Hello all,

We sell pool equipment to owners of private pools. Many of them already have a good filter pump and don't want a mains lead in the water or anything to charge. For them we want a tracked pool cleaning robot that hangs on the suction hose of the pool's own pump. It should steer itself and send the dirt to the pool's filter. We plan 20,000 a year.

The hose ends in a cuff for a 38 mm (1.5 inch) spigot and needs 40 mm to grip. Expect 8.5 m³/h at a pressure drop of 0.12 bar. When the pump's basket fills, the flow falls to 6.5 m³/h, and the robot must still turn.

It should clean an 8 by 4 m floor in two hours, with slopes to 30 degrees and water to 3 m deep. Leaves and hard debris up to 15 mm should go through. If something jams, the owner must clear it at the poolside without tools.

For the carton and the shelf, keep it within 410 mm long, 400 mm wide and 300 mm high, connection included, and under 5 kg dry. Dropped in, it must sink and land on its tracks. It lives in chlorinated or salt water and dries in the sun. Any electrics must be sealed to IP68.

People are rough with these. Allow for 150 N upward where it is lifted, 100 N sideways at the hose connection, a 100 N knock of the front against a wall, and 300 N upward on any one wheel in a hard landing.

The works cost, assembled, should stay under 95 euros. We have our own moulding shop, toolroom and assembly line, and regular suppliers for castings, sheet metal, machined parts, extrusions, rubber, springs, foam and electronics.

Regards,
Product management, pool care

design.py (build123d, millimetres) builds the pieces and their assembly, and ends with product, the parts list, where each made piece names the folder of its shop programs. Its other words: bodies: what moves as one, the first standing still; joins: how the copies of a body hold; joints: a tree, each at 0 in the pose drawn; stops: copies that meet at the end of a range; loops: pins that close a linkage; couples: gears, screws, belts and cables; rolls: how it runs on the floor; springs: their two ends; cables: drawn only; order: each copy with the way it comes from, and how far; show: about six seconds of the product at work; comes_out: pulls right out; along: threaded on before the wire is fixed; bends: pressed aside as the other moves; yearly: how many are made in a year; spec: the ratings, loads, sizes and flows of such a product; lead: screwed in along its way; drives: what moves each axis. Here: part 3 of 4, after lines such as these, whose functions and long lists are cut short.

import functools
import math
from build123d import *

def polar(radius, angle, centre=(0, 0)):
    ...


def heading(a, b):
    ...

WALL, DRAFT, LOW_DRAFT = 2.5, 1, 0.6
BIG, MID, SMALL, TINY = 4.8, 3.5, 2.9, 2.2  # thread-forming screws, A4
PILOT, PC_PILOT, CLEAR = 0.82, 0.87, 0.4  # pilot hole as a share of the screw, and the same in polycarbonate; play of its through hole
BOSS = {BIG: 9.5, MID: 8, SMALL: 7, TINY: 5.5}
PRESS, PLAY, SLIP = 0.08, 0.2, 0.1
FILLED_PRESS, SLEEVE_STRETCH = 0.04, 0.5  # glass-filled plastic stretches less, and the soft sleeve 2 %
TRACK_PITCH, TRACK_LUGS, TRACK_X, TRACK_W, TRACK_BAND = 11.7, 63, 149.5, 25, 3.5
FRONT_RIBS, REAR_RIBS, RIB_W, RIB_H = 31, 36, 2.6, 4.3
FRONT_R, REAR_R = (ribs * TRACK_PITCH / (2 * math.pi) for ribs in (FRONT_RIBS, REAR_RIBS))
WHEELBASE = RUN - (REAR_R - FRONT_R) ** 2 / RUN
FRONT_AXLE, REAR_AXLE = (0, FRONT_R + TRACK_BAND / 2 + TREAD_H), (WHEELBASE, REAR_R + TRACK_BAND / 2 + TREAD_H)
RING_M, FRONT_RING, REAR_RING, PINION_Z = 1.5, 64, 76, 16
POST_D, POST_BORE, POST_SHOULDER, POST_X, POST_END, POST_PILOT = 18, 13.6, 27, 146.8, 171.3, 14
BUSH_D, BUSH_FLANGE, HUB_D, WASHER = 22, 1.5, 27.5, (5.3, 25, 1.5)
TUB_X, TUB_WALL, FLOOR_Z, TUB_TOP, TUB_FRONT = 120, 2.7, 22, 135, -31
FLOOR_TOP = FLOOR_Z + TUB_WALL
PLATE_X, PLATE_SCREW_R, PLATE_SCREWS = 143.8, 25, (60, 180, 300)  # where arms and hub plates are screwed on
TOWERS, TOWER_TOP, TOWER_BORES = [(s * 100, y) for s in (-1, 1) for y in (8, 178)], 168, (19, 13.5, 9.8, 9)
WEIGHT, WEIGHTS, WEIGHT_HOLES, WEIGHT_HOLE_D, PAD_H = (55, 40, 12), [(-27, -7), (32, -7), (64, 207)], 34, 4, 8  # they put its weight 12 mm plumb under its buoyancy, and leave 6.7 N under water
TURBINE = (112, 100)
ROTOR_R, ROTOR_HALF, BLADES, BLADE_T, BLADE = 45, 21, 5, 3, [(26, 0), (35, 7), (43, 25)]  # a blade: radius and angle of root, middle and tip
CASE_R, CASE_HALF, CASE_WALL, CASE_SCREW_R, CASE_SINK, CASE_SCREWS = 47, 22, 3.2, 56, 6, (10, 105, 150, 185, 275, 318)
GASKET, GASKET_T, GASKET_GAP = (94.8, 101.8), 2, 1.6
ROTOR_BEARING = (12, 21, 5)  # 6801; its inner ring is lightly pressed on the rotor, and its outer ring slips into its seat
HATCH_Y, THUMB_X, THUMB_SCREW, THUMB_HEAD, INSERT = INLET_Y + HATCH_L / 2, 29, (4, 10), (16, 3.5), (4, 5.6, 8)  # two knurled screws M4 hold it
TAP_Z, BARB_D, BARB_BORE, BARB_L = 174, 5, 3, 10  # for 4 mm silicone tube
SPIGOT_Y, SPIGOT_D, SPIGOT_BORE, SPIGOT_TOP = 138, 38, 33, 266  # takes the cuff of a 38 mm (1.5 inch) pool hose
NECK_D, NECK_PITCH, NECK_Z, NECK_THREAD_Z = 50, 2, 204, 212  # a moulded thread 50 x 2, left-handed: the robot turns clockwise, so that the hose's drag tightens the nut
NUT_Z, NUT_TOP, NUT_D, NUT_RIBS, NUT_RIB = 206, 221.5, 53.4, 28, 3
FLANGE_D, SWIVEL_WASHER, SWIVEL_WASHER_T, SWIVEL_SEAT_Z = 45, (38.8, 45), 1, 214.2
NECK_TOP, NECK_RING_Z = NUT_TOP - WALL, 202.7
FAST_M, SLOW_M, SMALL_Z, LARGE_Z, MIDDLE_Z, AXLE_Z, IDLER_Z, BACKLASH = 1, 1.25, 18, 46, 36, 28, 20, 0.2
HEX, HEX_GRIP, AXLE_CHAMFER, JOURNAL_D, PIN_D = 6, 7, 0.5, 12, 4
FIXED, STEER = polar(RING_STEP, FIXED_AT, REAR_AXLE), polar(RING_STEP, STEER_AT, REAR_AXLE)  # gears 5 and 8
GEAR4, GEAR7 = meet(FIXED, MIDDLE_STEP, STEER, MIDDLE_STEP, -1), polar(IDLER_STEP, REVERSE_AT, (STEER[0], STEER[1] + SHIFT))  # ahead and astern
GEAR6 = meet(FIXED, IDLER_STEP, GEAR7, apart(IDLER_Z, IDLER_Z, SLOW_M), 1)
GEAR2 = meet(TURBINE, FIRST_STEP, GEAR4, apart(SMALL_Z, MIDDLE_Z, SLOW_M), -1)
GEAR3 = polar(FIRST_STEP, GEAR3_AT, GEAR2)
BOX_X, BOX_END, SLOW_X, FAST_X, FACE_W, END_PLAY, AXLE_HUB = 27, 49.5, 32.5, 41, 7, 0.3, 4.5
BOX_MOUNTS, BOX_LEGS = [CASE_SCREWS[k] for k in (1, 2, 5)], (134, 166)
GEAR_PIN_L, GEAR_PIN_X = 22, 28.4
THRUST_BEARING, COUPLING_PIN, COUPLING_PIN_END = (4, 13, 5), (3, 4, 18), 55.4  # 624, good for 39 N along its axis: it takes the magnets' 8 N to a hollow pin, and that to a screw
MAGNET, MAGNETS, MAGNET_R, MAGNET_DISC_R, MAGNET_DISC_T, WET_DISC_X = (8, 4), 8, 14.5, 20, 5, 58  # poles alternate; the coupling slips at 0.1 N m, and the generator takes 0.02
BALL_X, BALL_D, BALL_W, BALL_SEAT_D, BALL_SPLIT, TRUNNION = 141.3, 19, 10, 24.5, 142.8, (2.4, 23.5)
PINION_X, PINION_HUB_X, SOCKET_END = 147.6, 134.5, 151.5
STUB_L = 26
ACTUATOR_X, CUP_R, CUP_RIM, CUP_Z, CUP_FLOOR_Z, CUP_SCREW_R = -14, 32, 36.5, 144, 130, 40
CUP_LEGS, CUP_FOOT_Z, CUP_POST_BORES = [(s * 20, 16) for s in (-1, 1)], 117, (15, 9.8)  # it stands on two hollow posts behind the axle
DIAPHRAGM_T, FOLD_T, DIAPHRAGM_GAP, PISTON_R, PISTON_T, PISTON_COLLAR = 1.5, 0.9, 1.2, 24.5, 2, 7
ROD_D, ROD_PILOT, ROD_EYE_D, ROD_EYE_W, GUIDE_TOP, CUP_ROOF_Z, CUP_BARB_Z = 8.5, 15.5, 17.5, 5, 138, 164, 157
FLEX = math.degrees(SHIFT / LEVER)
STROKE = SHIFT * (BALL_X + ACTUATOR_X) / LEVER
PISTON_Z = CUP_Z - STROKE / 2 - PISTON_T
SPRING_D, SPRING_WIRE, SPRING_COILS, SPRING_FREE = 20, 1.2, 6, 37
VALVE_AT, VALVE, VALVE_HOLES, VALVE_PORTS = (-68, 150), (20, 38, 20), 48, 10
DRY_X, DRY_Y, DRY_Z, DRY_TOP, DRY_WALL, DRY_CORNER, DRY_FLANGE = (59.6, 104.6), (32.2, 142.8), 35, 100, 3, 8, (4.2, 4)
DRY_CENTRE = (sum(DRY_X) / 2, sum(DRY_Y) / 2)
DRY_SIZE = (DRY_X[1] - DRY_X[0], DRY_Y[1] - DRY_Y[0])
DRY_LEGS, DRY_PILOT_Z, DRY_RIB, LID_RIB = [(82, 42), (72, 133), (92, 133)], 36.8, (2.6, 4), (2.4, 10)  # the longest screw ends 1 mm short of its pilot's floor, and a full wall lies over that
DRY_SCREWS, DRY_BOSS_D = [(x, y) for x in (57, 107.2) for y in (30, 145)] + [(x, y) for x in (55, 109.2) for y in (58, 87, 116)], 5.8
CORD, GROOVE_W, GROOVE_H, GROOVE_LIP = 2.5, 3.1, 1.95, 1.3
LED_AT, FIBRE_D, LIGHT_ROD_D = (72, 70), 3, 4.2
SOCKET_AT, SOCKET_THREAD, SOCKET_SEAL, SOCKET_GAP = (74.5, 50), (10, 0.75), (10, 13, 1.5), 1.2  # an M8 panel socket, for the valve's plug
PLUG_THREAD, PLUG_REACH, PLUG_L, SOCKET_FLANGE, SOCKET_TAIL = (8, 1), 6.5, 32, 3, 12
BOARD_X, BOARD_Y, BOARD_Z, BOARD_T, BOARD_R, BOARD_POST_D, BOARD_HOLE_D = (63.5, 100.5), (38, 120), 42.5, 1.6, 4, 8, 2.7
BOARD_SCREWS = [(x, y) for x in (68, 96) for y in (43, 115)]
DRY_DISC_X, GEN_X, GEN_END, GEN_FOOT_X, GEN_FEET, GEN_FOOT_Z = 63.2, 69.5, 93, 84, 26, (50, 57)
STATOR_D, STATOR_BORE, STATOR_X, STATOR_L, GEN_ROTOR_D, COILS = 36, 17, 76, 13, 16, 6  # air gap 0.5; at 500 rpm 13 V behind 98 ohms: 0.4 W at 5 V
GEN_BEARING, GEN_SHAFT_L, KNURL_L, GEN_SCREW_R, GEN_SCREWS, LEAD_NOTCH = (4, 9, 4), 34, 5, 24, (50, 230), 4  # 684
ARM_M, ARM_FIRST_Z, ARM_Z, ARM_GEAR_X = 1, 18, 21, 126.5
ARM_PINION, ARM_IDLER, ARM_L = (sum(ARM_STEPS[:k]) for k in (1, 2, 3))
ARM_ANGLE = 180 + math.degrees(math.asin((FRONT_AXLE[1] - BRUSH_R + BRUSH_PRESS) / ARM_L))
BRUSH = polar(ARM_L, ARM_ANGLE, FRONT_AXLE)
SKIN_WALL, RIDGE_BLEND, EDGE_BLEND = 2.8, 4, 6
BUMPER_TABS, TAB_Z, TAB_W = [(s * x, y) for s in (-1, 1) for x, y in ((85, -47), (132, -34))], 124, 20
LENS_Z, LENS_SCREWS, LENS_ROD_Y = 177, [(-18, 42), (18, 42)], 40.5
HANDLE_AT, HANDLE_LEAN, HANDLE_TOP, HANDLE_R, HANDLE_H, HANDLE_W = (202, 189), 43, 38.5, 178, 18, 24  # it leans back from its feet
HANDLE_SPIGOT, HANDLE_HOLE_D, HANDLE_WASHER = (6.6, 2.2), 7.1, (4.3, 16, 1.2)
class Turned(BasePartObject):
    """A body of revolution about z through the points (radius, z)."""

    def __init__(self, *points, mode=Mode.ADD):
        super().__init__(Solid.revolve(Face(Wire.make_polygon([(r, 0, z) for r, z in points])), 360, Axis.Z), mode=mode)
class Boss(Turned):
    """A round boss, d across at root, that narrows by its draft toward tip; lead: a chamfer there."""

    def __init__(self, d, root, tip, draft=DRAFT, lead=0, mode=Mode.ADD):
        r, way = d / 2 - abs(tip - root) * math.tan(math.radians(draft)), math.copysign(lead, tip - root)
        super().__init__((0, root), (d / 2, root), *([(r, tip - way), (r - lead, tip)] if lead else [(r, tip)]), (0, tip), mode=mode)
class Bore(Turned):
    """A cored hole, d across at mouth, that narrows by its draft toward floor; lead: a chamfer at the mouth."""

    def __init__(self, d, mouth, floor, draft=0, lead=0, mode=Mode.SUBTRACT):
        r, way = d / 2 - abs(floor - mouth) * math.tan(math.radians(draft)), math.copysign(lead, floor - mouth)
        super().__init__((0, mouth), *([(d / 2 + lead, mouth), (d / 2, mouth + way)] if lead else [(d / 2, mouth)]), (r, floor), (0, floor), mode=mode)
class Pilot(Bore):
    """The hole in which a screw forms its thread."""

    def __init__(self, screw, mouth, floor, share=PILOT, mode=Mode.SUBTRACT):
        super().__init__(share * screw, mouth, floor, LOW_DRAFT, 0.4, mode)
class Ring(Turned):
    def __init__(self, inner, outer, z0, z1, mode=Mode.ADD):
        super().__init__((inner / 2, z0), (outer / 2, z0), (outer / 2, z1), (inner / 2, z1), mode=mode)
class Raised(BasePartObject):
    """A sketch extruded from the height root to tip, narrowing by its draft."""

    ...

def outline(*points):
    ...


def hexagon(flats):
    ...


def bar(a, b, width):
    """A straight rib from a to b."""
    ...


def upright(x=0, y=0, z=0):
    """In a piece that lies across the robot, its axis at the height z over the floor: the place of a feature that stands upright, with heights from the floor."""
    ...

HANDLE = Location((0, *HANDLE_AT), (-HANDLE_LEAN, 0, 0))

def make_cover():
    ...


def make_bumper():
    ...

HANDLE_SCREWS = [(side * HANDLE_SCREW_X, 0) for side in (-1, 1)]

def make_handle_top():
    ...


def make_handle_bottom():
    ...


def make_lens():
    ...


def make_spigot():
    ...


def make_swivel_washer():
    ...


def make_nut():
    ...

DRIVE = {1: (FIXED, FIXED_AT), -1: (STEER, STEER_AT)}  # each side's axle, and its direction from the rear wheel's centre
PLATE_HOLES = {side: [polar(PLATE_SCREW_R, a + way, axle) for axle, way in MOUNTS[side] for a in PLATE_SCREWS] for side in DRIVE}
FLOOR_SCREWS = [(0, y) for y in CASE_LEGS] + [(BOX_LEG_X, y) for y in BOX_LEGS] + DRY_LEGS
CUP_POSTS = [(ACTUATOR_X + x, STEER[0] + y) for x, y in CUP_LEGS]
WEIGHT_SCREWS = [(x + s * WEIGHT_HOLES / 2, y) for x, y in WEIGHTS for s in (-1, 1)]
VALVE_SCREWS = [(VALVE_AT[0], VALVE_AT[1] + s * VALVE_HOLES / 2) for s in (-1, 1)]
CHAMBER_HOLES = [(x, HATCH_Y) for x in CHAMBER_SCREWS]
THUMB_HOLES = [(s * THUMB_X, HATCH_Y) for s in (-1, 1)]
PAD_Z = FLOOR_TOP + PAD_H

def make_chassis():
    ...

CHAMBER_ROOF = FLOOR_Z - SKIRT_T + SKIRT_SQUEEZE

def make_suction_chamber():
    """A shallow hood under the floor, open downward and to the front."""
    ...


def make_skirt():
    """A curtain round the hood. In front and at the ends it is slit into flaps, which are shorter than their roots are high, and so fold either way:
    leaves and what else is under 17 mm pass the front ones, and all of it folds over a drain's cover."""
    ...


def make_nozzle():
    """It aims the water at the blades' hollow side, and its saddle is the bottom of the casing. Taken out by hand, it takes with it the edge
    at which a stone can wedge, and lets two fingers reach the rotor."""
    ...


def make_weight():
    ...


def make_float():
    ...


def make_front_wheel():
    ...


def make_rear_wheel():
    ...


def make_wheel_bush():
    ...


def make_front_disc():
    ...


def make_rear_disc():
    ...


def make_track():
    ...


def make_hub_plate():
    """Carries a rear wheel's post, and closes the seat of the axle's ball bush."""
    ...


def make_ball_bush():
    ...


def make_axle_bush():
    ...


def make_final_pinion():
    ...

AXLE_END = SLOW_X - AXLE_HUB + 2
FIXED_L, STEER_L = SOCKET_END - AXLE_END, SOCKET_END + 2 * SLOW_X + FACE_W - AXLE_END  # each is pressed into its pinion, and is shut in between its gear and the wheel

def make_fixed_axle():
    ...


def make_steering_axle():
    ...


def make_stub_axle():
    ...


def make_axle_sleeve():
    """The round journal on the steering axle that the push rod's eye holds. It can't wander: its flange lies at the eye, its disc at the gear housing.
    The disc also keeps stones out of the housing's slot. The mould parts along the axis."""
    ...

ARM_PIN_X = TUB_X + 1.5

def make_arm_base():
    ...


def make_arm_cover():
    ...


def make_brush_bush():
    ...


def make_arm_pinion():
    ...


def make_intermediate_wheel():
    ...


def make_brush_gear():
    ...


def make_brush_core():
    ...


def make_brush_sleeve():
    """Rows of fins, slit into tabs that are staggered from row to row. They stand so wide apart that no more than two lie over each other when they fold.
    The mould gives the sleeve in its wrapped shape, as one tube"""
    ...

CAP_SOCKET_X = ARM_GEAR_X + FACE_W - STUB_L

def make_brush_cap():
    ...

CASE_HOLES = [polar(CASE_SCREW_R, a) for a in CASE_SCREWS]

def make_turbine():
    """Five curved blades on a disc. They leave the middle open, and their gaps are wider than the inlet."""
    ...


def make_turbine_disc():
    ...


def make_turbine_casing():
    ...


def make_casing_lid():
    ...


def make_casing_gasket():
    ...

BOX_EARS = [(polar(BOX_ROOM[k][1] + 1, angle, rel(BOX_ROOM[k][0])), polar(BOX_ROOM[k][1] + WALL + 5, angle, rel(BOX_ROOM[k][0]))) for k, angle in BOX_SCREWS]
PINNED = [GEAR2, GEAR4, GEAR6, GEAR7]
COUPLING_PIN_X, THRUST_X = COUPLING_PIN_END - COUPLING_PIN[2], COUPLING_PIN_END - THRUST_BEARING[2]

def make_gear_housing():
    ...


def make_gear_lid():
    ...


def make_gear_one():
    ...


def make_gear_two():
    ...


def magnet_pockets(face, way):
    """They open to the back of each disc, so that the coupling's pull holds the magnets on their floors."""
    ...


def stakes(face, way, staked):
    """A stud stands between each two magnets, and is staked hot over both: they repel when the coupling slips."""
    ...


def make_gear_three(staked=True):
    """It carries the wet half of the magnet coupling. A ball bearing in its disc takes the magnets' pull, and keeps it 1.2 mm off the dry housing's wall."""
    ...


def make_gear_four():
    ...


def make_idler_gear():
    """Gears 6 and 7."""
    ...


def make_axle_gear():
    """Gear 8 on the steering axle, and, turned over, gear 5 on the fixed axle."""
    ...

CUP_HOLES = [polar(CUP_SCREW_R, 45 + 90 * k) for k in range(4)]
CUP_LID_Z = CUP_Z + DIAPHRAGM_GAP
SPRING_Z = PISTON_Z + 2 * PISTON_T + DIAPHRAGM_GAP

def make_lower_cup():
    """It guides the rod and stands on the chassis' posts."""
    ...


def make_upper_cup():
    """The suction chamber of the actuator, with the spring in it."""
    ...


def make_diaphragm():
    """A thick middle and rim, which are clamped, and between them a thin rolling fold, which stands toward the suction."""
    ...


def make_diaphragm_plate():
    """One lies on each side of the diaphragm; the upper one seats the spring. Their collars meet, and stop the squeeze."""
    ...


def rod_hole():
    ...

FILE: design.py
def make_push_rod():
    eye = STEER[1] + ROD_EYE_D / 2
    with BuildPart() as rod:
        with Locations(upright()):
            Turned((0, PISTON_Z), (ROD_D / 2 - 0.4, PISTON_Z), (ROD_D / 2, PISTON_Z - 0.4), (ROD_D / 2, eye + 2), (ROD_EYE_W / 2 - 0.1, eye - 1), (0, eye - 1))
        with Locations((0, STEER[1])):  # the eye is narrowest in its middle, so that the axle can tilt in it
            r = (JOURNAL_D - 0.5 + PLAY) / 2
            Turned((r, 0), (r + 0.3, -ROD_EYE_W / 2), (ROD_EYE_D / 2 - 0.1, -ROD_EYE_W / 2), (ROD_EYE_D / 2, 0), (ROD_EYE_D / 2 - 0.1, ROD_EYE_W / 2), (r + 0.3, ROD_EYE_W / 2))
        add(rod_hole(), mode=Mode.SUBTRACT)
    return rod.part


SPRING_L = CUP_ROOF_Z - SPRING_Z


def make_return_spring():
    with BuildPart() as spring:
        Ring(SPRING_D - 2 * SPRING_WIRE, SPRING_D, 0, SPRING_L)
    return spring.part


def make_pilot_valve():
    """A potted 3/2 solenoid valve: two barbs and the lead on top, a screened vent at its side. With current it joins the barbs; without, it shuts the first and vents the second."""
    w, l, h = VALVE
    with BuildPart() as valve:
        with BuildSketch():
            SlotCenterToCenter(VALVE_HOLES, 9, rotation=90)
            with GridLocations(0, VALVE_HOLES, 1, 2):
                Circle((MID + CLEAR) / 2, mode=Mode.SUBTRACT)
        extrude(amount=WALL)
        with BuildSketch():
            RectangleRounded(w, l, 3)
        extrude(amount=h)
        with Locations((0, VALVE_PORTS + 3), (0, 3)):
            Boss(BARB_D, h, h + BARB_L, 1.5, 0.4)
            Bore(BARB_BORE, h + BARB_L, h - 4)
        with Locations((0, -l / 2 + 6)):
            Boss(7, h, h + 4, 10)
        with Locations(Location(Plane((0, VALVE_PORTS - 2, h / 2), z_dir=(-1, 0, 0)))):
            Boss(10, w / 2, w / 2 + 3, 0, 0.8)
    return valve.part


# ==== Dry housing and generator

DRY_FLOOR = DRY_Z + DRY_WALL
GEN_POSTS = [(GEN_FOOT_X, GEAR3[0] + s * GEN_FEET) for s in (-1, 1)]
LID_TOP = DRY_TOP + DRY_WALL
PLUG_SEAT_Z = LID_TOP + SOCKET_GAP + SOCKET_FLANGE


def dry_plan(grow=0):
    """The housing's outline at its rim."""
    flare = (DRY_TOP - DRY_Z) * math.tan(math.radians(LOW_DRAFT)) + grow
    with BuildSketch(mode=Mode.PRIVATE) as plan:
        with Locations(DRY_CENTRE):
            RectangleRounded(DRY_SIZE[0] + 2 * flare, DRY_SIZE[1] + 2 * flare, DRY_CORNER + grow)
    return plan.sketch


def dry_flange():
    with BuildSketch(mode=Mode.PRIVATE) as flange:
        add(dry_plan(DRY_FLANGE[0]))
        with Locations(*DRY_SCREWS):
            Circle(DRY_BOSS_D / 2)
    return flange.sketch


GROOVE_AT = GROOVE_LIP + GROOVE_W / 2 - DRY_WALL

def make_dry_housing():
    with BuildPart() as housing:
        Raised(dry_plan(), DRY_TOP, DRY_Z, LOW_DRAFT)
        Raised(dry_flange(), DRY_TOP, DRY_TOP - DRY_FLANGE[1], DRAFT)
        for side in (-1, 1):  # a rib on each side of the coupling
            y = GEAR3[0] + side * (MAGNET_DISC_R + 3.5)
            Raised(bar((DRY_X[0] - DRY_RIB[1] - 0.6, y), (DRY_X[0] + 1.5, y), DRY_RIB[0]), DRY_TOP - DRY_FLANGE[1], DRY_Z, 0.55)
        for x, y in DRY_SCREWS:  # a gusset ties each boss to the wall
            inward = (DRY_CENTRE[0], y) if DRY_Y[0] < y < DRY_Y[1] else (x + math.copysign(1, DRY_CENTRE[0] - x), y + math.copysign(1, DRY_CENTRE[1] - y))
            Raised(bar((x, y), polar(DRY_CORNER, heading((x, y), inward), (x, y)), 2.4), DRY_TOP - DRY_FLANGE[1], DRY_TOP - 8, DRAFT)
        Raised(dry_plan(-DRY_WALL), DRY_TOP, DRY_FLOOR, LOW_DRAFT, mode=Mode.SUBTRACT)
        Raised(dry_plan(GROOVE_AT + GROOVE_W / 2) - dry_plan(GROOVE_AT - GROOVE_W / 2), DRY_TOP, DRY_TOP - GROOVE_H, mode=Mode.SUBTRACT)
        with Locations(*DRY_SCREWS):
            Boss(DRY_BOSS_D - 0.15, DRY_TOP - DRY_FLANGE[1], DRY_TOP - 8, LOW_DRAFT)
            Pilot(SMALL, DRY_TOP, DRY_TOP - 8, PC_PILOT)
        with Locations(*DRY_LEGS):
            Boss(BOSS[MID] + 0.1, DRY_Z, FLOOR_TOP)
            Boss(BOSS[MID] - 1, DRY_FLOOR, DRY_PILOT_Z + DRY_WALL)
            Pilot(MID, FLOOR_TOP, DRY_PILOT_Z, PC_PILOT)
        with Locations(*BOARD_SCREWS):
            Boss(BOSS[TINY], DRY_FLOOR, BOARD_Z)
            Pilot(TINY, BOARD_Z, DRY_FLOOR - 1.3, PC_PILOT)
        with Locations(*GEN_POSTS):
            Boss(BOSS[SMALL], DRY_FLOOR, GEN_FOOT_Z[0])
            Pilot(SMALL, GEN_FOOT_Z[0], DRY_FLOOR, PC_PILOT)
    return housing.part


def make_dry_lid():
    with BuildPart() as lid:
        Raised(dry_flange(), DRY_TOP, LID_TOP)
        Raised(dry_plan(-DRY_WALL - PLAY) - dry_plan(-DRY_WALL - PLAY - 1.6), DRY_TOP, DRY_TOP - WALL)
        Raised(dry_plan(GROOVE_AT + 1), LID_TOP, LID_TOP + LID_RIB[1], DRAFT)  # a rib over the seal keeps it squeezed between the screws
        Raised(dry_plan(GROOVE_AT + 1.2 - LID_RIB[0]), LID_TOP + LID_RIB[1], LID_TOP, DRAFT, mode=Mode.SUBTRACT)
        with Locations(*DRY_SCREWS):
            Bore(SMALL + CLEAR, DRY_TOP, LID_TOP)
        with Locations(SOCKET_AT):
            Bore(SOCKET_THREAD[0] + PLAY, LID_TOP, DRY_TOP)
        with Locations(LED_AT):  # a rod brings the LED's light up to the socket of the light pipe, which narrows and grips it
            Boss(LIGHT_ROD_D, DRY_TOP, BOARD_Z + BOARD_T + 4, 0.55)
            Boss(FIBRE_D + 4, LID_TOP, LID_TOP + 9)
            Bore(FIBRE_D + 0.1, LID_TOP + 9, LID_TOP - 1, 0.5, 0.4)
    return lid.part


def make_lid_seal():
    with BuildPart() as seal:
        path = dry_plan(GROOVE_AT).wire()
        with BuildSketch(Plane(path @ 0, z_dir=path % 0)):
            Circle(CORD / 2)
        sweep(path=path)
    return seal.part


def make_control_board():
    with BuildPart() as board:
        with BuildSketch():
            with Locations((sum(BOARD_X) / 2, sum(BOARD_Y) / 2)):
                RectangleRounded(BOARD_X[1] - BOARD_X[0], BOARD_Y[1] - BOARD_Y[0], BOARD_R)
            with Locations(*BOARD_SCREWS):
                Circle(BOARD_HOLE_D / 2, mode=Mode.SUBTRACT)
            with Locations(GEN_POSTS[0]):
                Circle(BOARD_POST_D / 2, mode=Mode.SUBTRACT)
        extrude(amount=BOARD_T)
    return board.part


GEN_HOLES = [polar(GEN_SCREW_R, a) for a in GEN_SCREWS]
GEN_BEARING_X = (GEN_X + 1.5, GEN_END + 0.5)
GEN_OUT = STATOR_D + 2 * 2.2


def gen_foot_holes():
    with BuildPart() as holes:
        with Locations(*[upright(GEN_FOOT_X, s * GEN_FEET, GEAR3[1]) for s in (-1, 1)]):
            Bore(SMALL + CLEAR, *GEN_FOOT_Z, mode=Mode.ADD)
    return holes.part


def make_generator_frame():
    with BuildPart() as frame:
        Turned((0, GEN_X), (GEN_OUT / 2 - 1, GEN_X), (GEN_OUT / 2, GEN_FOOT_X), (GEN_OUT / 2 - 0.15, GEN_END), (0, GEN_END))
        for side in (-1, 1):
            low, high = (z - GEAR3[1] for z in GEN_FOOT_Z)
            Raised(outline((0, low + 1), (side * (GEN_FEET - 2), low + 1), (side * (GEN_FEET - 2), high - 0.5), (side * (GEN_FEET - 4), high - 0.5), (side * (GEN_OUT / 2 - 1), 0), (0, 0)), GEN_FOOT_X - WALL / 2, GEN_FOOT_X + WALL / 2)
            with Locations(upright(GEN_FOOT_X, side * GEN_FEET, GEAR3[1])):
                Boss(BOSS[SMALL], *GEN_FOOT_Z, 0)
        with Locations(*GEN_HOLES):
            Boss(BOSS[SMALL] + 1.4, GEN_FOOT_X - WALL / 2, GEN_END, LOW_DRAFT)
            Pilot(SMALL, GEN_END, GEN_FOOT_X - WALL / 2)
        Turned((0, GEN_END), (STATOR_D / 2 + 0.4, GEN_END), (STATOR_D / 2 + 0.25, STATOR_X + 5.5), ((STATOR_D - PRESS) / 2, STATOR_X + 5), ((STATOR_D - PRESS) / 2, STATOR_X), (STATOR_D / 2 - 1, STATOR_X), (STATOR_D / 2 - 1.2, GEN_X + 2), (0, GEN_X + 2), mode=Mode.SUBTRACT)
        Boss(GEN_BEARING[1] + 4, GEN_X + 2, GEN_BEARING_X[0] + GEN_BEARING[2])
        Bore(GEN_BEARING[1] - FILLED_PRESS, GEN_BEARING_X[0] + GEN_BEARING[2], GEN_BEARING_X[0], lead=0.3)
        Bore(GEN_BEARING[1] - 1.6, GEN_X, GEN_BEARING_X[0])
        Raised(bar((-STATOR_D / 2 + 1, 0), (-GEN_OUT, 0), LEAD_NOTCH), GEN_END, STATOR_X + STATOR_L, DRAFT, mode=Mode.SUBTRACT)
        add(gen_foot_holes(), mode=Mode.SUBTRACT)
    return frame.part


def make_generator_cap():
    seat = GEN_BEARING_X[1] + GEN_BEARING[2] + END_PLAY
    with BuildPart() as cap:
        with BuildSketch(Plane.XY.offset(GEN_END)):
            Circle(GEN_OUT / 2)
            with Locations(*GEN_HOLES):
                Circle(BOSS[SMALL] / 2 + 0.8)
                Circle((SMALL + CLEAR) / 2, mode=Mode.SUBTRACT)
        extrude(amount=2)
        Turned((STATOR_D / 2 - 1.5, GEN_END), (STATOR_D / 2, GEN_END), (STATOR_D / 2 - 0.2, STATOR_X + STATOR_L), (STATOR_D / 2 - 1.3, STATOR_X + STATOR_L))  # it clamps the stator
        Raised(bar((-STATOR_D / 2 + 3, 0), (-GEN_OUT, 0), LEAD_NOTCH), STATOR_X + STATOR_L, GEN_END, DRAFT, mode=Mode.SUBTRACT)
        Boss(GEN_BEARING[1] + 4, GEN_END + 2, seat + 1.5)
        Bore(GEN_BEARING[1] - FILLED_PRESS, GEN_END, seat, lead=0.3)
        Bore(GEN_BEARING[1] - 1.6, seat, seat + 1.5)
    return cap.part


COIL_R, COIL, TOOTH_W = (10.2, 14.7), 3, 4


def make_stator():
    with BuildPart() as stator:
        with BuildSketch(Plane.XY.offset(STATOR_X)):
            Circle(STATOR_BORE / 2 + 1.5)
            with PolarLocations(STATOR_BORE / 2, COILS):
                Rectangle(5, 2, mode=Mode.SUBTRACT)
            with PolarLocations(0, COILS, 180 / COILS):
                Rectangle(STATOR_D / 2 - 1, TOOTH_W, align=(Align.MIN, Align.CENTER))
            Circle(STATOR_BORE / 2, mode=Mode.SUBTRACT)
            add(Face(Wire.make_circle(STATOR_D / 2), [Wire.make_circle(STATOR_D / 2 - 2.4)]))
        extrude(amount=STATOR_L)
    return stator.part


def make_coil():
    with BuildPart() as coil:
        with BuildSketch(Plane((COIL_R[0], 0, STATOR_X + STATOR_L / 2), x_dir=(0, 1, 0), z_dir=(1, 0, 0))):
            RectangleRounded(TOOTH_W + 2 * COIL, STATOR_L + 2 * COIL, COIL)
            Rectangle(TOOTH_W, STATOR_L, mode=Mode.SUBTRACT)
        extrude(amount=COIL_R[1] - COIL_R[0])
    return coil.part


def make_magnet_rotor():
    with BuildPart() as rotor:
        Ring(PIN_D - 0.02, PIN_D + 1.2, GEN_BEARING_X[0] + GEN_BEARING[2], GEN_BEARING_X[1])
        Ring(PIN_D - 0.02, GEN_ROTOR_D, STATOR_X - 0.5, STATOR_X + STATOR_L + 0.5)
    return rotor.part


GEN_SHAFT_X = DRY_DISC_X + 1.2


def make_generator_shaft():
    """Ground bar. The end in the coupling disc is knurled crosswise, against the torque and the magnets' pull."""
    with BuildPart() as shaft:
        Cylinder(PIN_D / 2, GEN_SHAFT_L, align=(Align.CENTER, Align.CENTER, Align.MIN))
        chamfer(shaft.edges().filter_by(GeomType.CIRCLE), AXLE_CHAMFER)
    return shaft.part


def make_coupling_disc(staked=True):
    with BuildPart() as plate:
        Boss(2 * MAGNET_DISC_R, DRY_DISC_X, DRY_DISC_X + MAGNET_DISC_T, DRAFT)
        Boss(PIN_D + 5, DRY_DISC_X + MAGNET_DISC_T, GEN_X - 0.5)
        add(magnet_pockets(DRY_DISC_X + MAGNET_DISC_T, -1), mode=Mode.SUBTRACT)
        add(stakes(DRY_DISC_X + MAGNET_DISC_T, 1, staked))
        Bore(PIN_D - PRESS, GEN_X - 0.5, GEN_SHAFT_X, lead=0.3)
    return plate.part


# ==== Standard parts


def screw(d, length):
    head, high = 1.9 * d, 0.83 * d
    with BuildPart() as part:
        Turned((0, -length), (0.1 * d, -length), (d / 2, 0.8 * d - length), (d / 2, 0), (head / 2, 0), (head / 2, 0.58 * high), (head / 3, high), (0, high))
        with PolarLocations(0, 2, angular_range=180):
            Raised(bar((-0.5 * d, 0), (0.5 * d, 0), 0.22 * d), high, 0.4 * high, mode=Mode.SUBTRACT)
    return part.part


def pin(d, length):
    with BuildPart() as part:
        Cylinder(d / 2, length, align=(Align.CENTER, Align.CENTER, Align.MIN))
        chamfer(part.edges().filter_by(GeomType.CIRCLE), d / 10 if length > d else 0.15)
    return part.part


def tube(inner, outer, length):
    with BuildPart() as part:
        Ring(inner, outer, 0, length)
    return part.part


def bearing(bore, outside, width):
    """Its inner and its outer ring."""
    split_d = bore + (outside - bore) / 3
    return tube(bore, split_d, width), tube(split_d + 0.2, outside, width)


def make_valve_socket():
    """Its flange stands on z = 0, and its potted tail reaches through the lid."""
    with BuildPart() as shell:
        Boss(SOCKET_SEAL[1], 0, SOCKET_FLANGE, 0, 0.4)
        Boss(SOCKET_THREAD[0], 0, -SOCKET_TAIL, 0, 0.4)
        Bore(PLUG_THREAD[0], SOCKET_FLANGE, SOCKET_FLANGE - PLUG_REACH - 0.5)
    return shell.part


def make_socket_nut():
    with BuildPart() as nut:
        Raised(hexagon(12), 0, 2.5)
        Bore(SOCKET_THREAD[0], 0, 2.5)
    return nut.part


def make_valve_plug():
    """Thread, from the socket's face downward, and knurled ring and grip, from there upward; its pins and key are left out"""
    with BuildPart() as plug:
        Boss(PLUG_THREAD[0], 0, -PLUG_REACH, 0, 0.4)
        Turned((0, 0), (5, 0), (5, 4.5), (4.2, 4.5), (4.2, 5.5), (4.8, 5.5), (4.8, 20), (3, PLUG_L), (0, PLUG_L))
    return plug.part


def make_thumb_screw():
    (d, length), (head, high) = THUMB_SCREW, THUMB_HEAD
    with BuildPart() as part:
        Boss(d, 0, -length, 0, 0.4)
        Boss(head, 0, high, 0, 0.4)
        with PolarLocations(head / 2, 24):
            Bore(0.8, 0, high)
    return part.part


# ==== How the wheels stand, so that all teeth mesh


def meshed(centre, count, angle, other, other_count):
    """The angle of a wheel that meshes with one at centre, which stands at angle. A ring gear at centre has a negative count."""
    way = heading(centre, other)
    return way + (way - angle) * count / other_count + (180 - 180 / other_count if count > 0 else 0)


FRONT_TURN = {side: 270 + 360 * (ribs + 0.5) / FRONT_RIBS for side, ribs in ((-1, 21), (1, 4))}
REAR_STEPS = {1: (14, 1, 2), -1: (23, 3, 2)}  # ribs of the wheel, teeth of the pinion and flats of the axle by which each is set on
REAR_TURN = {side: 270 + math.degrees((TRACK_PITCH / 2 - WHEELBASE) / REAR_R) + 360 * steps[0] / REAR_RIBS for side, steps in REAR_STEPS.items()}
AXLE_TURN = {side: meshed(REAR_AXLE, -REAR_RING, REAR_TURN[side], DRIVE[side][0], PINION_Z) + 360 * steps[1] / PINION_Z for side, steps in REAR_STEPS.items()}
GEAR5_TURN, GEAR8_TURN = (AXLE_TURN[side] + 60 * REAR_STEPS[side][2] for side in (1, -1))
GEAR4_TURN, GEAR6_TURN = meshed(FIXED, AXLE_Z, GEAR5_TURN, GEAR4, MIDDLE_Z), meshed(FIXED, AXLE_Z, GEAR5_TURN, GEAR6, IDLER_Z)
GEAR7_TURN, GEAR2_TURN = meshed(GEAR6, IDLER_Z, GEAR6_TURN, GEAR7, IDLER_Z), meshed(GEAR4, MIDDLE_Z, GEAR4_TURN, GEAR2, SMALL_Z)
TURBINE_TURN, GEAR3_TURN = (meshed(GEAR2, LARGE_Z, GEAR2_TURN, centre, SMALL_Z) for centre in (TURBINE, GEAR3))
ARM_FIRST, ARM_MIDDLE = (polar(along, ARM_ANGLE, FRONT_AXLE) for along in (ARM_PINION, ARM_IDLER))
ARM_FIRST_TURN = meshed(FRONT_AXLE, -FRONT_RING, FRONT_TURN[1], ARM_FIRST, PINION_Z)
ARM_MIDDLE_TURN = meshed(ARM_FIRST, ARM_FIRST_Z, ARM_FIRST_TURN, ARM_MIDDLE, ARM_Z)
BRUSH_TURN = meshed(ARM_MIDDLE, ARM_Z, ARM_MIDDLE_TURN, BRUSH, ARM_Z) + 360 * 7 / ARM_Z
SIDES = (-1, 1)


def across(centre, side=1, angle=0, x=0):
    """The place of a piece that lies across the robot: its z points to that side, from x."""
    return Location(Plane((x, *centre), x_dir=(0, *polar(1, angle)), z_dir=(side, 0, 0)))


def below(x, y, z):
    """The place of a screw that goes in from underneath."""
    return Location((x, y, z), (180, 0, 0))


def shifted(centre, by):
    return centre[0] + by[0], centre[1] + by[1]


if __name__ == "__main__":
    big_13, mid_13, mid_16, mid_22, tiny_7 = (screw(*size) for size in ((BIG, 13), (MID, 13), (MID, 16), (MID, 22), (TINY, 6.5)))
    small_10, small_13, small_16, small_19, small_25 = (screw(SMALL, length) for length in (9.5, 13, 16, 19, 25))
    track, front_wheel, rear_wheel, front_disc, rear_disc, wheel_bush = make_track(), make_front_wheel(), make_rear_wheel(), make_front_disc(), make_rear_disc(), make_wheel_bush()
    hub_plate, final_pinion, axle_gear, idler, stub_axle = make_hub_plate(), make_final_pinion(), make_axle_gear(), make_idler_gear(), make_stub_axle()
    arm_base, arm_cover, brush_cap, brush_bush, weight, block = make_arm_base(), make_arm_cover(), make_brush_cap(), make_brush_bush(), make_weight(), make_float()
    swivel_washer, diaphragm_plate, coil, magnet, gear_pin, washer = make_swivel_washer(), make_diaphragm_plate(), make_coil(), pin(*MAGNET), pin(PIN_D, GEAR_PIN_L), tube(*WASHER)
    axle_bush, handle_washer, insert, thumb_screw = make_axle_bush(), tube(*HANDLE_WASHER), tube(*INSERT), make_thumb_screw()
    (rotor_inner, rotor_outer), (gen_inner, gen_outer), (thrust_inner, thrust_outer) = bearing(*ROTOR_BEARING), bearing(*GEN_BEARING), bearing(*THRUST_BEARING)
    module, generator, actuator = across(TURBINE), across(GEAR3), Pos(ACTUATOR_X, STEER[0], 0)
    wheels = [(FRONT_AXLE, side, FRONT_TURN[side]) for side in SIDES] + [(REAR_AXLE, side, REAR_TURN[side]) for side in SIDES]
    magnets = [polar(MAGNET_R, GEAR3_TURN + 360 * k / MAGNETS, GEAR3) for k in range(MAGNETS)]
    assembly = Compound(children=[
        Pos() * make_chassis(),  # Chassis-1
        Pos() * make_cover(),  # Cover-1
        Pos() * make_bumper(),  # Bumper-1
        HANDLE * make_handle_top(),  # Handle top-1
        HANDLE * make_handle_bottom(),  # Handle bottom-1
        Pos() * make_lens(),  # Lens-1
        *[below(x, y, TOWER_TOP - WALL) * mid_13 for x, y in TOWERS],  # Cover screw
        *[below(x, y, TAB_Z) * mid_13 for x, y in BUMPER_TABS],  # Bumper screw
        *[HANDLE * below(x, y, -SKIN_WALL) * handle_washer for x, y in HANDLE_SCREWS],  # Handle washer
        *[HANDLE * below(x, y, -SKIN_WALL - HANDLE_WASHER[2]) * mid_16 for x, y in HANDLE_SCREWS],  # Handle screw
        *[below(x, y, LENS_Z - 2) * small_10 for x, y in LENS_SCREWS],  # Lens screw
        Pos(0, SPIGOT_Y, 0) * make_spigot(),  # Spigot-1
        *[Pos(0, SPIGOT_Y, z) * swivel_washer for z in (SWIVEL_SEAT_Z, NECK_TOP - SWIVEL_WASHER_T)],  # Swivel washer
        Pos(0, SPIGOT_Y, 0) * make_nut(),  # Nut-1
        *[Pos(x, 0, 0) * block for x, _ in TOWERS[::2]],  # Float
        *[Pos(x, y, PAD_Z) * weight for x, y in WEIGHTS],  # Weight
        *[Pos(x, y, PAD_Z + WEIGHT[2]) * mid_22 for x, y in WEIGHT_SCREWS],  # Weight screw
        Pos() * make_suction_chamber(),  # Suction chamber-1
        Pos() * make_skirt(),  # Skirt-1
        Pos() * make_nozzle(),  # Nozzle-1
        *[Pos(x, y, FLOOR_Z) * insert for x, y in THUMB_HOLES],  # Nozzle insert
        *[below(x, y, FLOOR_Z - WALL) * thumb_screw for x, y in THUMB_HOLES],  # Nozzle screw
        *[below(x, y, CHAMBER_ROOF - WALL) * mid_13 for x, y in CHAMBER_HOLES],  # Chamber screw
        *[below(x, y, FLOOR_Z) * mid_13 for x, y in FLOOR_SCREWS if (x, y) not in DRY_LEGS],  # Floor screw
        *[below(x, y, FLOOR_Z) * mid_13 for x, y in DRY_LEGS],  # Dry housing screw
        module * make_turbine_casing(),  # Turbine casing-1
        across(TURBINE, x=-CASE_HALF - (GASKET_T - GASKET_GAP) / 2) * make_casing_gasket(),  # Casing gasket-1
        module * make_casing_lid(),  # Casing lid-1
        *[across(shifted(TURBINE, hole), -1, x=-CASE_HALF - WALL) * small_13 for hole in CASE_HOLES],  # Casing screw
        across(TURBINE, 1, TURBINE_TURN) * make_turbine(),  # Turbine-1
        across(TURBINE, 1, TURBINE_TURN) * make_turbine_disc(),  # Turbine disc-1
        *[across(TURBINE, side, x=side * CASE_HALF) * rotor_inner for side in SIDES],  # Turbine bearing inner
        *[across(TURBINE, side, x=side * CASE_HALF) * rotor_outer for side in SIDES],  # Turbine bearing outer
        across(TURBINE, 1, TURBINE_TURN, ROTOR_HALF) * stub_axle,  # Stub axle-1
        module * make_gear_housing(),  # Gear housing-1
        module * make_gear_lid(),  # Gear lid-1
        *[across(polar(CASE_SCREW_R, a, TURBINE), x=BOX_X + WALL) * small_19 for a in BOX_MOUNTS],  # Gear housing screw
        *[across(shifted(TURBINE, ear), x=BOX_END + WALL) * small_13 for _, ear in BOX_EARS],  # Gear lid screw
        *[across(centre, x=GEAR_PIN_X) * gear_pin for centre in PINNED],  # Gear pin
        across(GEAR3, x=COUPLING_PIN_X) * tube(*COUPLING_PIN),  # Coupling pin-1
        across(GEAR3, x=THRUST_X) * thrust_inner,  # Thrust bearing inner-1
        across(GEAR3, x=THRUST_X) * thrust_outer,  # Thrust bearing outer-1
        across(GEAR3, x=COUPLING_PIN_END) * small_25,  # Coupling screw-1
        across(TURBINE, 1, TURBINE_TURN) * make_gear_one(),  # Gear one-1
        across(GEAR2, 1, GEAR2_TURN) * make_gear_two(),  # Gear two-1
        across(GEAR3, 1, GEAR3_TURN) * make_gear_three(),  # Gear three-1
        across(GEAR4, 1, GEAR4_TURN) * make_gear_four(),  # Gear four-1
        *[across(centre, 1, turn) * idler for centre, turn in ((GEAR6, GEAR6_TURN), (GEAR7, GEAR7_TURN))],  # Idler gear
        across(STEER, 1, GEAR8_TURN) * axle_gear,  # Axle gear-1
        across(FIXED, -1, GEAR5_TURN, 2 * SLOW_X + FACE_W) * axle_gear,  # Axle gear-2
        *[across(place, x=WET_DISC_X - MAGNET_DISC_T) * magnet for place in magnets],  # Wet magnet
        across(STEER, 1, AXLE_TURN[-1], -SOCKET_END) * make_steering_axle(),  # Steering axle-1
        across(STEER, 1, AXLE_TURN[-1], ACTUATOR_X) * make_axle_sleeve(),  # Axle sleeve-1
        across(FIXED, 1, AXLE_TURN[1], AXLE_END) * make_fixed_axle(),  # Fixed axle-1
        across(STEER, -1) * make_ball_bush(),  # Ball bush-1
        *[across(centre) * axle_bush for centre in (FIXED, ARM_FIRST)],  # Axle bush
        *[across(DRIVE[side][0], side, AXLE_TURN[side]) * final_pinion for side in SIDES],  # Final pinion
        *[across(REAR_AXLE, side, DRIVE[side][1]) * hub_plate for side in SIDES],  # Hub plate
        *[across(hole, side, x=side * (PLATE_X + WALL)) * mid_13 for side in SIDES for hole in PLATE_HOLES[side]],  # Side screw
        actuator * make_lower_cup(),  # Lower cup-1
        actuator * make_upper_cup(),  # Upper cup-1
        actuator * make_diaphragm(),  # Diaphragm-1
        below(ACTUATOR_X, STEER[0], PISTON_Z + PISTON_T) * diaphragm_plate,  # Diaphragm plate-1
        Pos(ACTUATOR_X, STEER[0], SPRING_Z - PISTON_T) * diaphragm_plate,  # Diaphragm plate-2
        across((STEER[0], 0), x=ACTUATOR_X) * make_push_rod(),  # Push rod-1
        Pos(ACTUATOR_X, STEER[0], SPRING_Z) * mid_16,  # Rod screw-1
        Pos(ACTUATOR_X, STEER[0], SPRING_Z) * make_return_spring(),  # Return spring-1
        *[actuator * Pos(*hole, CUP_LID_Z + WALL) * small_10 for hole in CUP_HOLES],  # Cup screw
        *[below(x, y, CUP_FOOT_Z - WALL) * mid_13 for x, y in CUP_POSTS],  # Actuator screw
        Pos(*VALVE_AT, PAD_Z) * make_pilot_valve(),  # Pilot valve-1
        *[Pos(x, y, PAD_Z + WALL) * mid_13 for x, y in VALVE_SCREWS],  # Valve screw
        Pos() * make_dry_housing(),  # Dry housing-1
        Pos() * make_dry_lid(),  # Dry lid-1
        Pos(0, 0, DRY_TOP - GROOVE_H / 2) * make_lid_seal(),  # Lid seal-1
        *[Pos(x, y, LID_TOP) * small_10 for x, y in DRY_SCREWS],  # Dry lid screw
        Pos(*SOCKET_AT, LID_TOP + SOCKET_GAP) * make_valve_socket(),  # Valve socket-1
        Pos(*SOCKET_AT, LID_TOP - (SOCKET_SEAL[2] - SOCKET_GAP) / 2) * tube(*SOCKET_SEAL),  # Socket seal-1
        below(*SOCKET_AT, DRY_TOP) * make_socket_nut(),  # Socket nut-1
        Pos(*SOCKET_AT, PLUG_SEAT_Z) * make_valve_plug(),  # Valve plug-1
        Pos(0, 0, BOARD_Z) * make_control_board(),  # Control board-1
        *[Pos(x, y, BOARD_Z + BOARD_T) * tiny_7 for x, y in BOARD_SCREWS],  # Board screw
        generator * make_generator_frame(),  # Generator frame-1
        generator * make_generator_cap(),  # Generator cap-1
        generator * make_stator(),  # Stator-1
        *[across(GEAR3, 1, 360 * (k + 0.5) / COILS) * coil for k in range(COILS)],  # Stator coil
        generator * make_magnet_rotor(),  # Magnet rotor-1
        across(GEAR3, x=GEN_SHAFT_X) * make_generator_shaft(),  # Generator shaft-1
        *[across(GEAR3, x=x) * gen_inner for x in GEN_BEARING_X],  # Generator bearing inner
        *[across(GEAR3, x=x) * gen_outer for x in GEN_BEARING_X],  # Generator bearing outer
        across(GEAR3, 1, GEAR3_TURN) * make_coupling_disc(),  # Coupling disc-1
        *[across(place, -1, x=DRY_DISC_X + MAGNET_DISC_T) * magnet for place in magnets],  # Dry magnet
        *[across(shifted(GEAR3, hole), x=GEN_END + 2) * small_10 for hole in GEN_HOLES],  # Generator cap screw
        *[Pos(x, y, GEN_FOOT_Z[1]) * small_16 for x, y in GEN_POSTS],  # Generator screw
        *[across((0, 0), x=x) * track for x in (-TRACK_X - TRACK_W, TRACK_X)],  # Track
        *[across(*place) * front_wheel for place in wheels[:2]],  # Front wheel
        *[across(*place) * rear_wheel for place in wheels[2:]],  # Rear wheel
        *[across(*place) * front_disc for place in wheels[:2]],  # Front disc
        *[across(*place) * rear_disc for place in wheels[2:]],  # Rear disc
        *[across(*place) * wheel_bush for place in wheels],  # Wheel bush
        *[across(centre, side, x=side * POST_END) * washer for centre, side, _ in wheels],  # Wheel washer
        *[across(centre, side, x=side * (POST_END + WASHER[2])) * big_13 for centre, side, _ in wheels],  # Wheel screw

        *[across(FRONT_AXLE, side, ARM_ANGLE) * arm_base for side in SIDES],  # Arm base
        *[across(FRONT_AXLE, side, ARM_ANGLE) * arm_cover for side in SIDES],  # Arm cover
        across(ARM_FIRST, 1, ARM_FIRST_TURN) * final_pinion,  # Final pinion-3
        across(ARM_FIRST, 1, ARM_FIRST_TURN, SOCKET_END - STUB_L) * stub_axle,  # Stub axle-2
        across(ARM_FIRST, 1, ARM_FIRST_TURN) * make_arm_pinion(),  # Arm pinion-1
        across(ARM_MIDDLE, x=ARM_PIN_X) * gear_pin,  # Gear pin-5
        across(ARM_MIDDLE, 1, ARM_MIDDLE_TURN) * make_intermediate_wheel(),  # Intermediate wheel-1
        across(BRUSH, 1, BRUSH_TURN) * make_brush_gear(),  # Brush gear-1
        across(BRUSH, 1, BRUSH_TURN, CAP_SOCKET_X) * stub_axle,  # Stub axle-3
        *[across(BRUSH, side, BRUSH_TURN) * brush_cap for side in SIDES],  # Brush cap
        *[across(BRUSH, side) * brush_bush for side in SIDES],  # Brush bush
        across(BRUSH, 1, BRUSH_TURN) * make_brush_core(),  # Brush core-1
        across(BRUSH, 1, BRUSH_TURN) * make_brush_sleeve(),  # Brush sleeve-1
    ])


# ==== The product

BLUE, NAVY, DARK, BLACK, PALE, WHITE, GREY = "#4f7cc9 plastic", "#24385a plastic", "#3a3a3c plastic", "#161616 plastic", "#b4b9bd plastic", "#e8e8e4 plastic", "#8a929a plastic"
ACETAL, A4 = "acetal (POM)", "stainless steel 316"
X, Y, Z = [1, 0, 0], [0, 1, 0], [0, 0, 1]
LEFT, DOWN = [-1, 0, 0], [0, 0, -1]


def made(name, material, finish, **more):
    return {name: {"folder": name.lower().replace(" ", "_"), "material": material, "finish": finish, **more}}


def steel(name, bought):
    return {name: {"bought": bought, "material": A4, "finish": "stainless steel"}}


def threaded(male, size, start, end):
    return {"male": male, "d": size[0], "pitch": size[1], "from": [0, 0, start], "to": [0, 0, end]}


def copies(name, *numbers):
    return [f"{name}-{n}" for n in numbers]


def all_of(name, count):
    return copies(name, *range(1, count + 1))


def put(names, way, travel):
    return {"put": names if isinstance(names, list) else [names], "from": way, "travel": travel}


def spins(name, centre, x, on="chassis"):
    return {"name": name, "type": "hinge", "on": on, "moves": name, "at": [x, *centre], "axis": X}


def mesh(follows, drive, ratio, wheel, driver):
    return {"follows": follows, "drive": drive, "ratio": ratio, "between": [wheel, driver]}


def leaning(way):
    return [0, *polar(way, 90 - HANDLE_LEAN)]


def side_steps(n, way):
    """Hub plate, axle, wheels, track and discs of one side. The axle is pressed into its pinion on the bench; its bush then guides it into its gear."""
    bush, shaft, length = (("Ball bush-1", "Steering axle-1", STEER_L), ("Axle bush-1", "Fixed axle-1", FIXED_L))[n - 1]
    return [put(bush, way, 30), put(f"Hub plate-{n}", way, 30), put(copies("Side screw", *range(6 * n - 5, 6 * n + 1)), way, 20),
            {"group": f"axle {n}", "steps": [{"put": [shaft]}, put(f"Final pinion-{n}", way, 30)]}, put(f"@axle {n}", way, length + 25),
            *([put("Final pinion-3", way, 30)] if n == 2 else []),
            {"group": f"front wheel {n}", "steps": [{"put": [f"Front wheel-{n}"]}, put(f"Wheel bush-{n}", [-way[0], 0, 0], 30)]}, put(f"@front wheel {n}", way, 40),
            {"group": f"rear wheel {n}", "steps": [{"put": [f"Rear wheel-{n}"]}, put(f"Wheel bush-{n + 2}", [-way[0], 0, 0], 45)]}, put(f"@rear wheel {n}", way, 50),
            put(copies("Wheel washer", n, n + 2), way, 15), put(copies("Wheel screw", n, n + 2), way, 25), put(f"Track-{n}", way, 40), put([f"Front disc-{n}", f"Rear disc-{n}"], way, 20)]


WOUND_STATOR = "wound generator stator 36 x 13, three phases in star, six coils, 5 V 0.4 W"
ROTOR_RACE, THRUST_RACE = (f"ball bearing {size}, acetal races, glass balls" for size in (6801, 624))
PANEL_SOCKET = "M8 panel socket, 3 pins, IP68, stainless, potted, with two 150 mm leads to a JST PH plug"
RUN_TURNS = 5 * (LARGE_Z / SMALL_Z) * (AXLE_Z / SMALL_Z)  # of the turbine, for five turns of the axles
WHEEL_MID = TRACK_X + TRACK_W / 2

product = {
    "name": "Tracked suction pool cleaner with turbine drive and generator",
    "yearly": 20000,
    "pieces": {
        **made("Chassis", "ABS", GREY), **made("Cover", "ASA", BLUE), **made("Bumper", "ASA", DARK), **made("Handle top", "ASA", NAVY), **made("Handle bottom", "ASA", NAVY),
        **made("Lens", "PC", "#1f35e0 plastic"), **made("Spigot", ACETAL, WHITE), **made("Swivel washer", "PP", WHITE),
        **made("Nut", "PP", BLACK),
        **made("Float", "foam", "white foam"), **made("Weight", A4, "stainless steel"), **made("Suction chamber", "ABS", BLACK), **made("Skirt", "rubber EPDM", "black rubber"),
        **made("Turbine casing", "ABS", GREY), **made("Nozzle", "ABS", GREY),
        **made("Casing gasket", "rubber EPDM", "black rubber"), **made("Casing lid", "ABS", GREY), **made("Turbine", ACETAL, WHITE), **made("Turbine disc", ACETAL, WHITE),
        **made("Gear housing", "PP-GF30", DARK), **made("Gear lid", "PP-GF30", DARK), **made("Gear one", ACETAL, WHITE), **made("Gear two", ACETAL, WHITE), **made("Gear three", ACETAL, WHITE, set=True),
        **made("Gear four", ACETAL, WHITE), **made("Idler gear", ACETAL, WHITE), **made("Axle gear", ACETAL, WHITE), **made("Final pinion", ACETAL, WHITE), **made("Axle sleeve", ACETAL, WHITE), **made("Ball bush", "HDPE", WHITE), **made("Axle bush", "HDPE", WHITE),
        **made("Steering axle", A4, "stainless steel"), **made("Fixed axle", A4, "stainless steel"), **made("Stub axle", A4, "stainless steel"), **made("Hub plate", "PP-GF30", BLACK),
        **made("Lower cup", "ABS", GREY), **made("Upper cup", "ABS", GREY), **made("Diaphragm", "rubber EPDM", "black rubber"), **made("Diaphragm plate", ACETAL, WHITE), **made("Push rod", ACETAL, WHITE),
        **made("Return spring", A4, "stainless steel"),
        **made("Dry housing", "PC", "clear"), **made("Dry lid", "PC", "clear"), **made("Control board", "FR4", "green plastic"),
        **made("Generator frame", "PBT-GF30", BLACK), **made("Generator cap", "PBT-GF30", BLACK), **made("Coupling disc", ACETAL, WHITE, set=True), **made("Generator shaft", A4, "stainless steel"),
        **made("Track", "TPU", "black rubber"), **made("Front wheel", ACETAL, BLACK), **made("Rear wheel", ACETAL, BLACK), **made("Front disc", "ASA", PALE), **made("Rear disc", "ASA", PALE),
        **made("Wheel bush", ACETAL, WHITE), **made("Arm base", "ABS", BLACK), **made("Arm cover", "ABS", BLACK),
        **made("Arm pinion", ACETAL, WHITE), **made("Intermediate wheel", ACETAL, WHITE), **made("Brush gear", ACETAL, WHITE),
        **made("Brush bush", "HDPE", WHITE), **made("Brush cap", ACETAL, BLACK), **made("Brush core", "PP", BLACK), **made("Brush sleeve", "TPE", "black rubber"),
        **{name: steel(name, f"TAPPING {size}")[name] for size, names in {
            "4.8x13": ["Wheel screw"], "3.5x16": ["Rod screw", "Handle screw"], "3.5x22": ["Weight screw"], "2.9x16": ["Generator screw"], "2.2x6.5": ["Board screw"],
            "3.5x13": ["Cover screw", "Bumper screw", "Chamber screw", "Floor screw", "Side screw", "Dry housing screw", "Valve screw", "Actuator screw"],
            "2.9x9.5": ["Lens screw", "Cup screw", "Dry lid screw", "Generator cap screw"], "2.9x19": ["Gear housing screw"], "2.9x25": ["Coupling screw"], "2.9x13": ["Casing screw", "Gear lid screw"]}.items() for name in names},
        **steel("Gear pin", f"ISO2338 {PIN_D}x{GEAR_PIN_L}"), **steel("Coupling pin", "spacer sleeve 3 x 4 x 18, A4"), **steel("Wheel washer", "penny washer M5, 25 x 1.5, A4"),
        **steel("Handle washer", "penny washer M4, 16 x 1.2, A4"),
        "Nozzle insert": {"bought": "knurled heat-set insert M4 x 8, A4", "material": A4, "finish": "stainless steel", "threads": [threaded(False, (THUMB_SCREW[0], 0.7), 0, INSERT[2])]},
        "Nozzle screw": {"bought": "knurled thumb screw M4 x 10, low, head 16 x 3.5", "material": A4, "finish": "stainless steel", "threads": [threaded(True, (THUMB_SCREW[0], 0.7), 0, -THUMB_SCREW[1])]},
        "Thrust bearing inner": {"bought": THRUST_RACE, "material": ACETAL, "finish": WHITE, "grams": 0.3},
        "Thrust bearing outer": {"bought": THRUST_RACE, "material": ACETAL, "finish": WHITE, "grams": 0.7},
        **steel("Generator bearing inner", "BEARING 684"), **steel("Generator bearing outer", "BEARING 684"),
        "Turbine bearing inner": {"bought": ROTOR_RACE, "material": ACETAL, "finish": WHITE, "grams": 1},
        "Turbine bearing outer": {"bought": ROTOR_RACE, "material": ACETAL, "finish": WHITE, "grams": 2},
        "Wet magnet": {"bought": "disc magnet 8 x 4, samarium cobalt, for use under water", "material": "SmCo", "finish": "blackened steel", "grams": 1.7},
        "Dry magnet": {"bought": "MAGNET 8x4"},
        "Stator": {"bought": WOUND_STATOR, "material": "electrical steel M400-50A", "finish": "blackened steel", "grams": 45},
        "Stator coil": {"bought": WOUND_STATOR, "material": "copper", "finish": "copper", "grams": 2.7},
        "Magnet rotor": {"bought": "eight-pole magnet rotor 16 x 14 on a brass sleeve, press fit on 4", "material": "NdFeB", "finish": "blackened steel", "grams": 20},
        "Pilot valve": {"bought": "potted 3/2 solenoid pilot valve, normally closed, 5 V 0.3 W, bore 3, barbs for 4 mm tube, with screen, IP68", "material": "PA6-GF30", "finish": BLACK, "grams": 45},
        "Lid seal": {"bought": "O-ring 93 x 2.5 EPDM, 50 Shore A", "material": "rubber EPDM", "finish": "black rubber", "grams": 2},
        "Valve socket": {"bought": PANEL_SOCKET, "material": A4, "finish": "stainless steel", "grams": 6,
                         "threads": [threaded(True, SOCKET_THREAD, 0, -SOCKET_TAIL), threaded(False, PLUG_THREAD, SOCKET_FLANGE, SOCKET_FLANGE - PLUG_REACH - 0.5)]},
        "Socket seal": {"bought": "sealing washer 10 x 13 x 1.5 EPDM", "material": "rubber EPDM", "finish": "black rubber", "grams": 0.1},
        "Socket nut": {"bought": "panel nut M10 x 0.75, A4", "material": A4, "finish": "stainless steel", "threads": [threaded(False, SOCKET_THREAD, 0, 2.5)]},
        "Valve plug": {"bought": "M8 cable plug, 3 pins, keyed, IP68, moulded on the valve's lead", "material": "PA6", "finish": BLACK, "grams": 5, "threads": [threaded(True, PLUG_THREAD, 0, -PLUG_REACH)]},
    },
    "bodies": {
        "chassis": ["Chassis-1"],
        "turbine": ["Turbine-1", "Turbine disc-1", "Stub axle-1", "Gear one-1", *all_of("Turbine bearing inner", 2)],
        "gear 2": ["Gear two-1"], "gear 4": ["Gear four-1"], "gear 6": ["Idler gear-1"], "gear 7": ["Idler gear-2"],
        "generator": ["Gear three-1", "Thrust bearing outer-1", *all_of("Wet magnet", MAGNETS), "Coupling disc-1", *all_of("Dry magnet", MAGNETS), "Generator shaft-1", "Magnet rotor-1", *all_of("Generator bearing inner", 2)],
        "fixed axle": ["Axle gear-2", "Fixed axle-1", "Final pinion-2"],
        "ball bush": ["Ball bush-1"],
        "steering axle": ["Axle gear-1", "Steering axle-1", "Axle sleeve-1", "Final pinion-1"],
        "push rod": ["Push rod-1", *all_of("Diaphragm plate", 2), "Rod screw-1"],
        **{f"{hand} {end.lower()} wheel": [f"{end} wheel-{n}", f"{end} disc-{n}", f"Wheel bush-{n + first}"] for hand, n in (("left", 1), ("right", 2)) for end, first in (("Front", 0), ("Rear", 2))},
        "arm pinion": ["Final pinion-3", "Stub axle-2", "Arm pinion-1"],
        "intermediate wheel": ["Intermediate wheel-1"],
        "brush": ["Brush core-1", "Brush gear-1", "Stub axle-3", *all_of("Brush cap", 2), "Brush sleeve-1"],
        "swivel": ["Spigot-1"],
        "nut": ["Nut-1"],
    },
    "joins": [
        ["Handle top-1", "Handle bottom-1", "weld"], ["Turbine-1", "Turbine disc-1", "weld"],  # by ultrasound; the ridges that melt are drawn as welded
        # In plastic no press fit is the only hold: hexagons, keys and a knurl carry the torque, and each piece is shut in along its axis
        *[[a, b, "press"] for a, b in [
            ("Stub axle-1", "Turbine-1"), ("Stub axle-1", "Gear one-1"), ("Stub axle-2", "Final pinion-3"), ("Stub axle-2", "Arm pinion-1"), ("Stub axle-3", "Brush cap-2"), ("Stub axle-3", "Brush gear-1"),
            ("Fixed axle-1", "Final pinion-2"), ("Steering axle-1", "Final pinion-1"), ("Brush core-1", "Brush sleeve-1"),
            ("Thrust bearing outer-1", "Gear three-1"), ("Thrust bearing inner-1", "Coupling pin-1"), ("Nozzle insert-1", "Chassis-1"), ("Nozzle insert-2", "Chassis-1"),
            ("Axle bush-2", "Arm cover-2"), ("Brush bush-1", "Arm base-1"), ("Brush bush-2", "Arm base-2"),
            ("Turbine bearing inner-1", "Turbine disc-1"), ("Turbine bearing inner-2", "Turbine-1"),
            ("Axle bush-1", "Chassis-1"), ("Stator-1", "Generator frame-1"), ("Generator bearing outer-1", "Generator frame-1"), ("Generator bearing outer-2", "Generator cap-1"),
            *[("Generator shaft-1", part) for part in ("Magnet rotor-1", "Coupling disc-1", *all_of("Generator bearing inner", 2))],
            ("Wheel bush-1", "Front wheel-1"), ("Wheel bush-2", "Front wheel-2"), ("Wheel bush-3", "Rear wheel-1"), ("Wheel bush-4", "Rear wheel-2")]],
        *[[disc_copy, m, "stake"] for name, disc_copy in (("Wet magnet", "Gear three-1"), ("Dry magnet", "Coupling disc-1")) for m in all_of(name, MAGNETS)],
        *[[f"{end} disc-{n}", f"{end} wheel-{n}", "snap"] for end in ("Front", "Rear") for n in (1, 2)],
    ],
    "joints": [
        spins("turbine", TURBINE, 0), spins("gear 2", GEAR2, FAST_X), spins("generator", GEAR3, WET_DISC_X), spins("gear 4", GEAR4, SLOW_X), spins("gear 6", GEAR6, SLOW_X), spins("gear 7", GEAR7, SLOW_X),
        spins("fixed axle", FIXED, BALL_X),
        {"name": "shift", "type": "slide", "on": "chassis", "moves": "push rod", "at": [ACTUATOR_X, STEER[0], GUIDE_TOP], "axis": Z, "range": [0, STROKE]},
        {"name": "flex", "type": "hinge", "on": "chassis", "moves": "ball bush", "at": [-BALL_X, *STEER], "axis": [0, -1, 0], "range": [0, FLEX]},
        spins("steering axle", STEER, -BALL_X, on="ball bush"),
        *[spins(f"{hand} {end} wheel", centre, side * WHEEL_MID) for hand, side in (("left", -1), ("right", 1)) for end, centre in (("front", FRONT_AXLE), ("rear", REAR_AXLE))],
        spins("arm pinion", ARM_FIRST, PLATE_X), spins("intermediate wheel", ARM_MIDDLE, ARM_GEAR_X), spins("brush", BRUSH, 0),
        {"name": "swivel", "type": "hinge", "on": "chassis", "moves": "swivel", "at": [0, SPIGOT_Y, SWIVEL_SEAT_Z], "axis": Z},
        {"name": "nut", "type": "screw", "on": "chassis", "moves": "nut", "at": [0, SPIGOT_Y, NUT_Z], "axis": Z, "pitch": -NECK_PITCH, "range": [-1080, 0], "comes_out": True},  # unscrewed by hand to clean the swivel
    ],
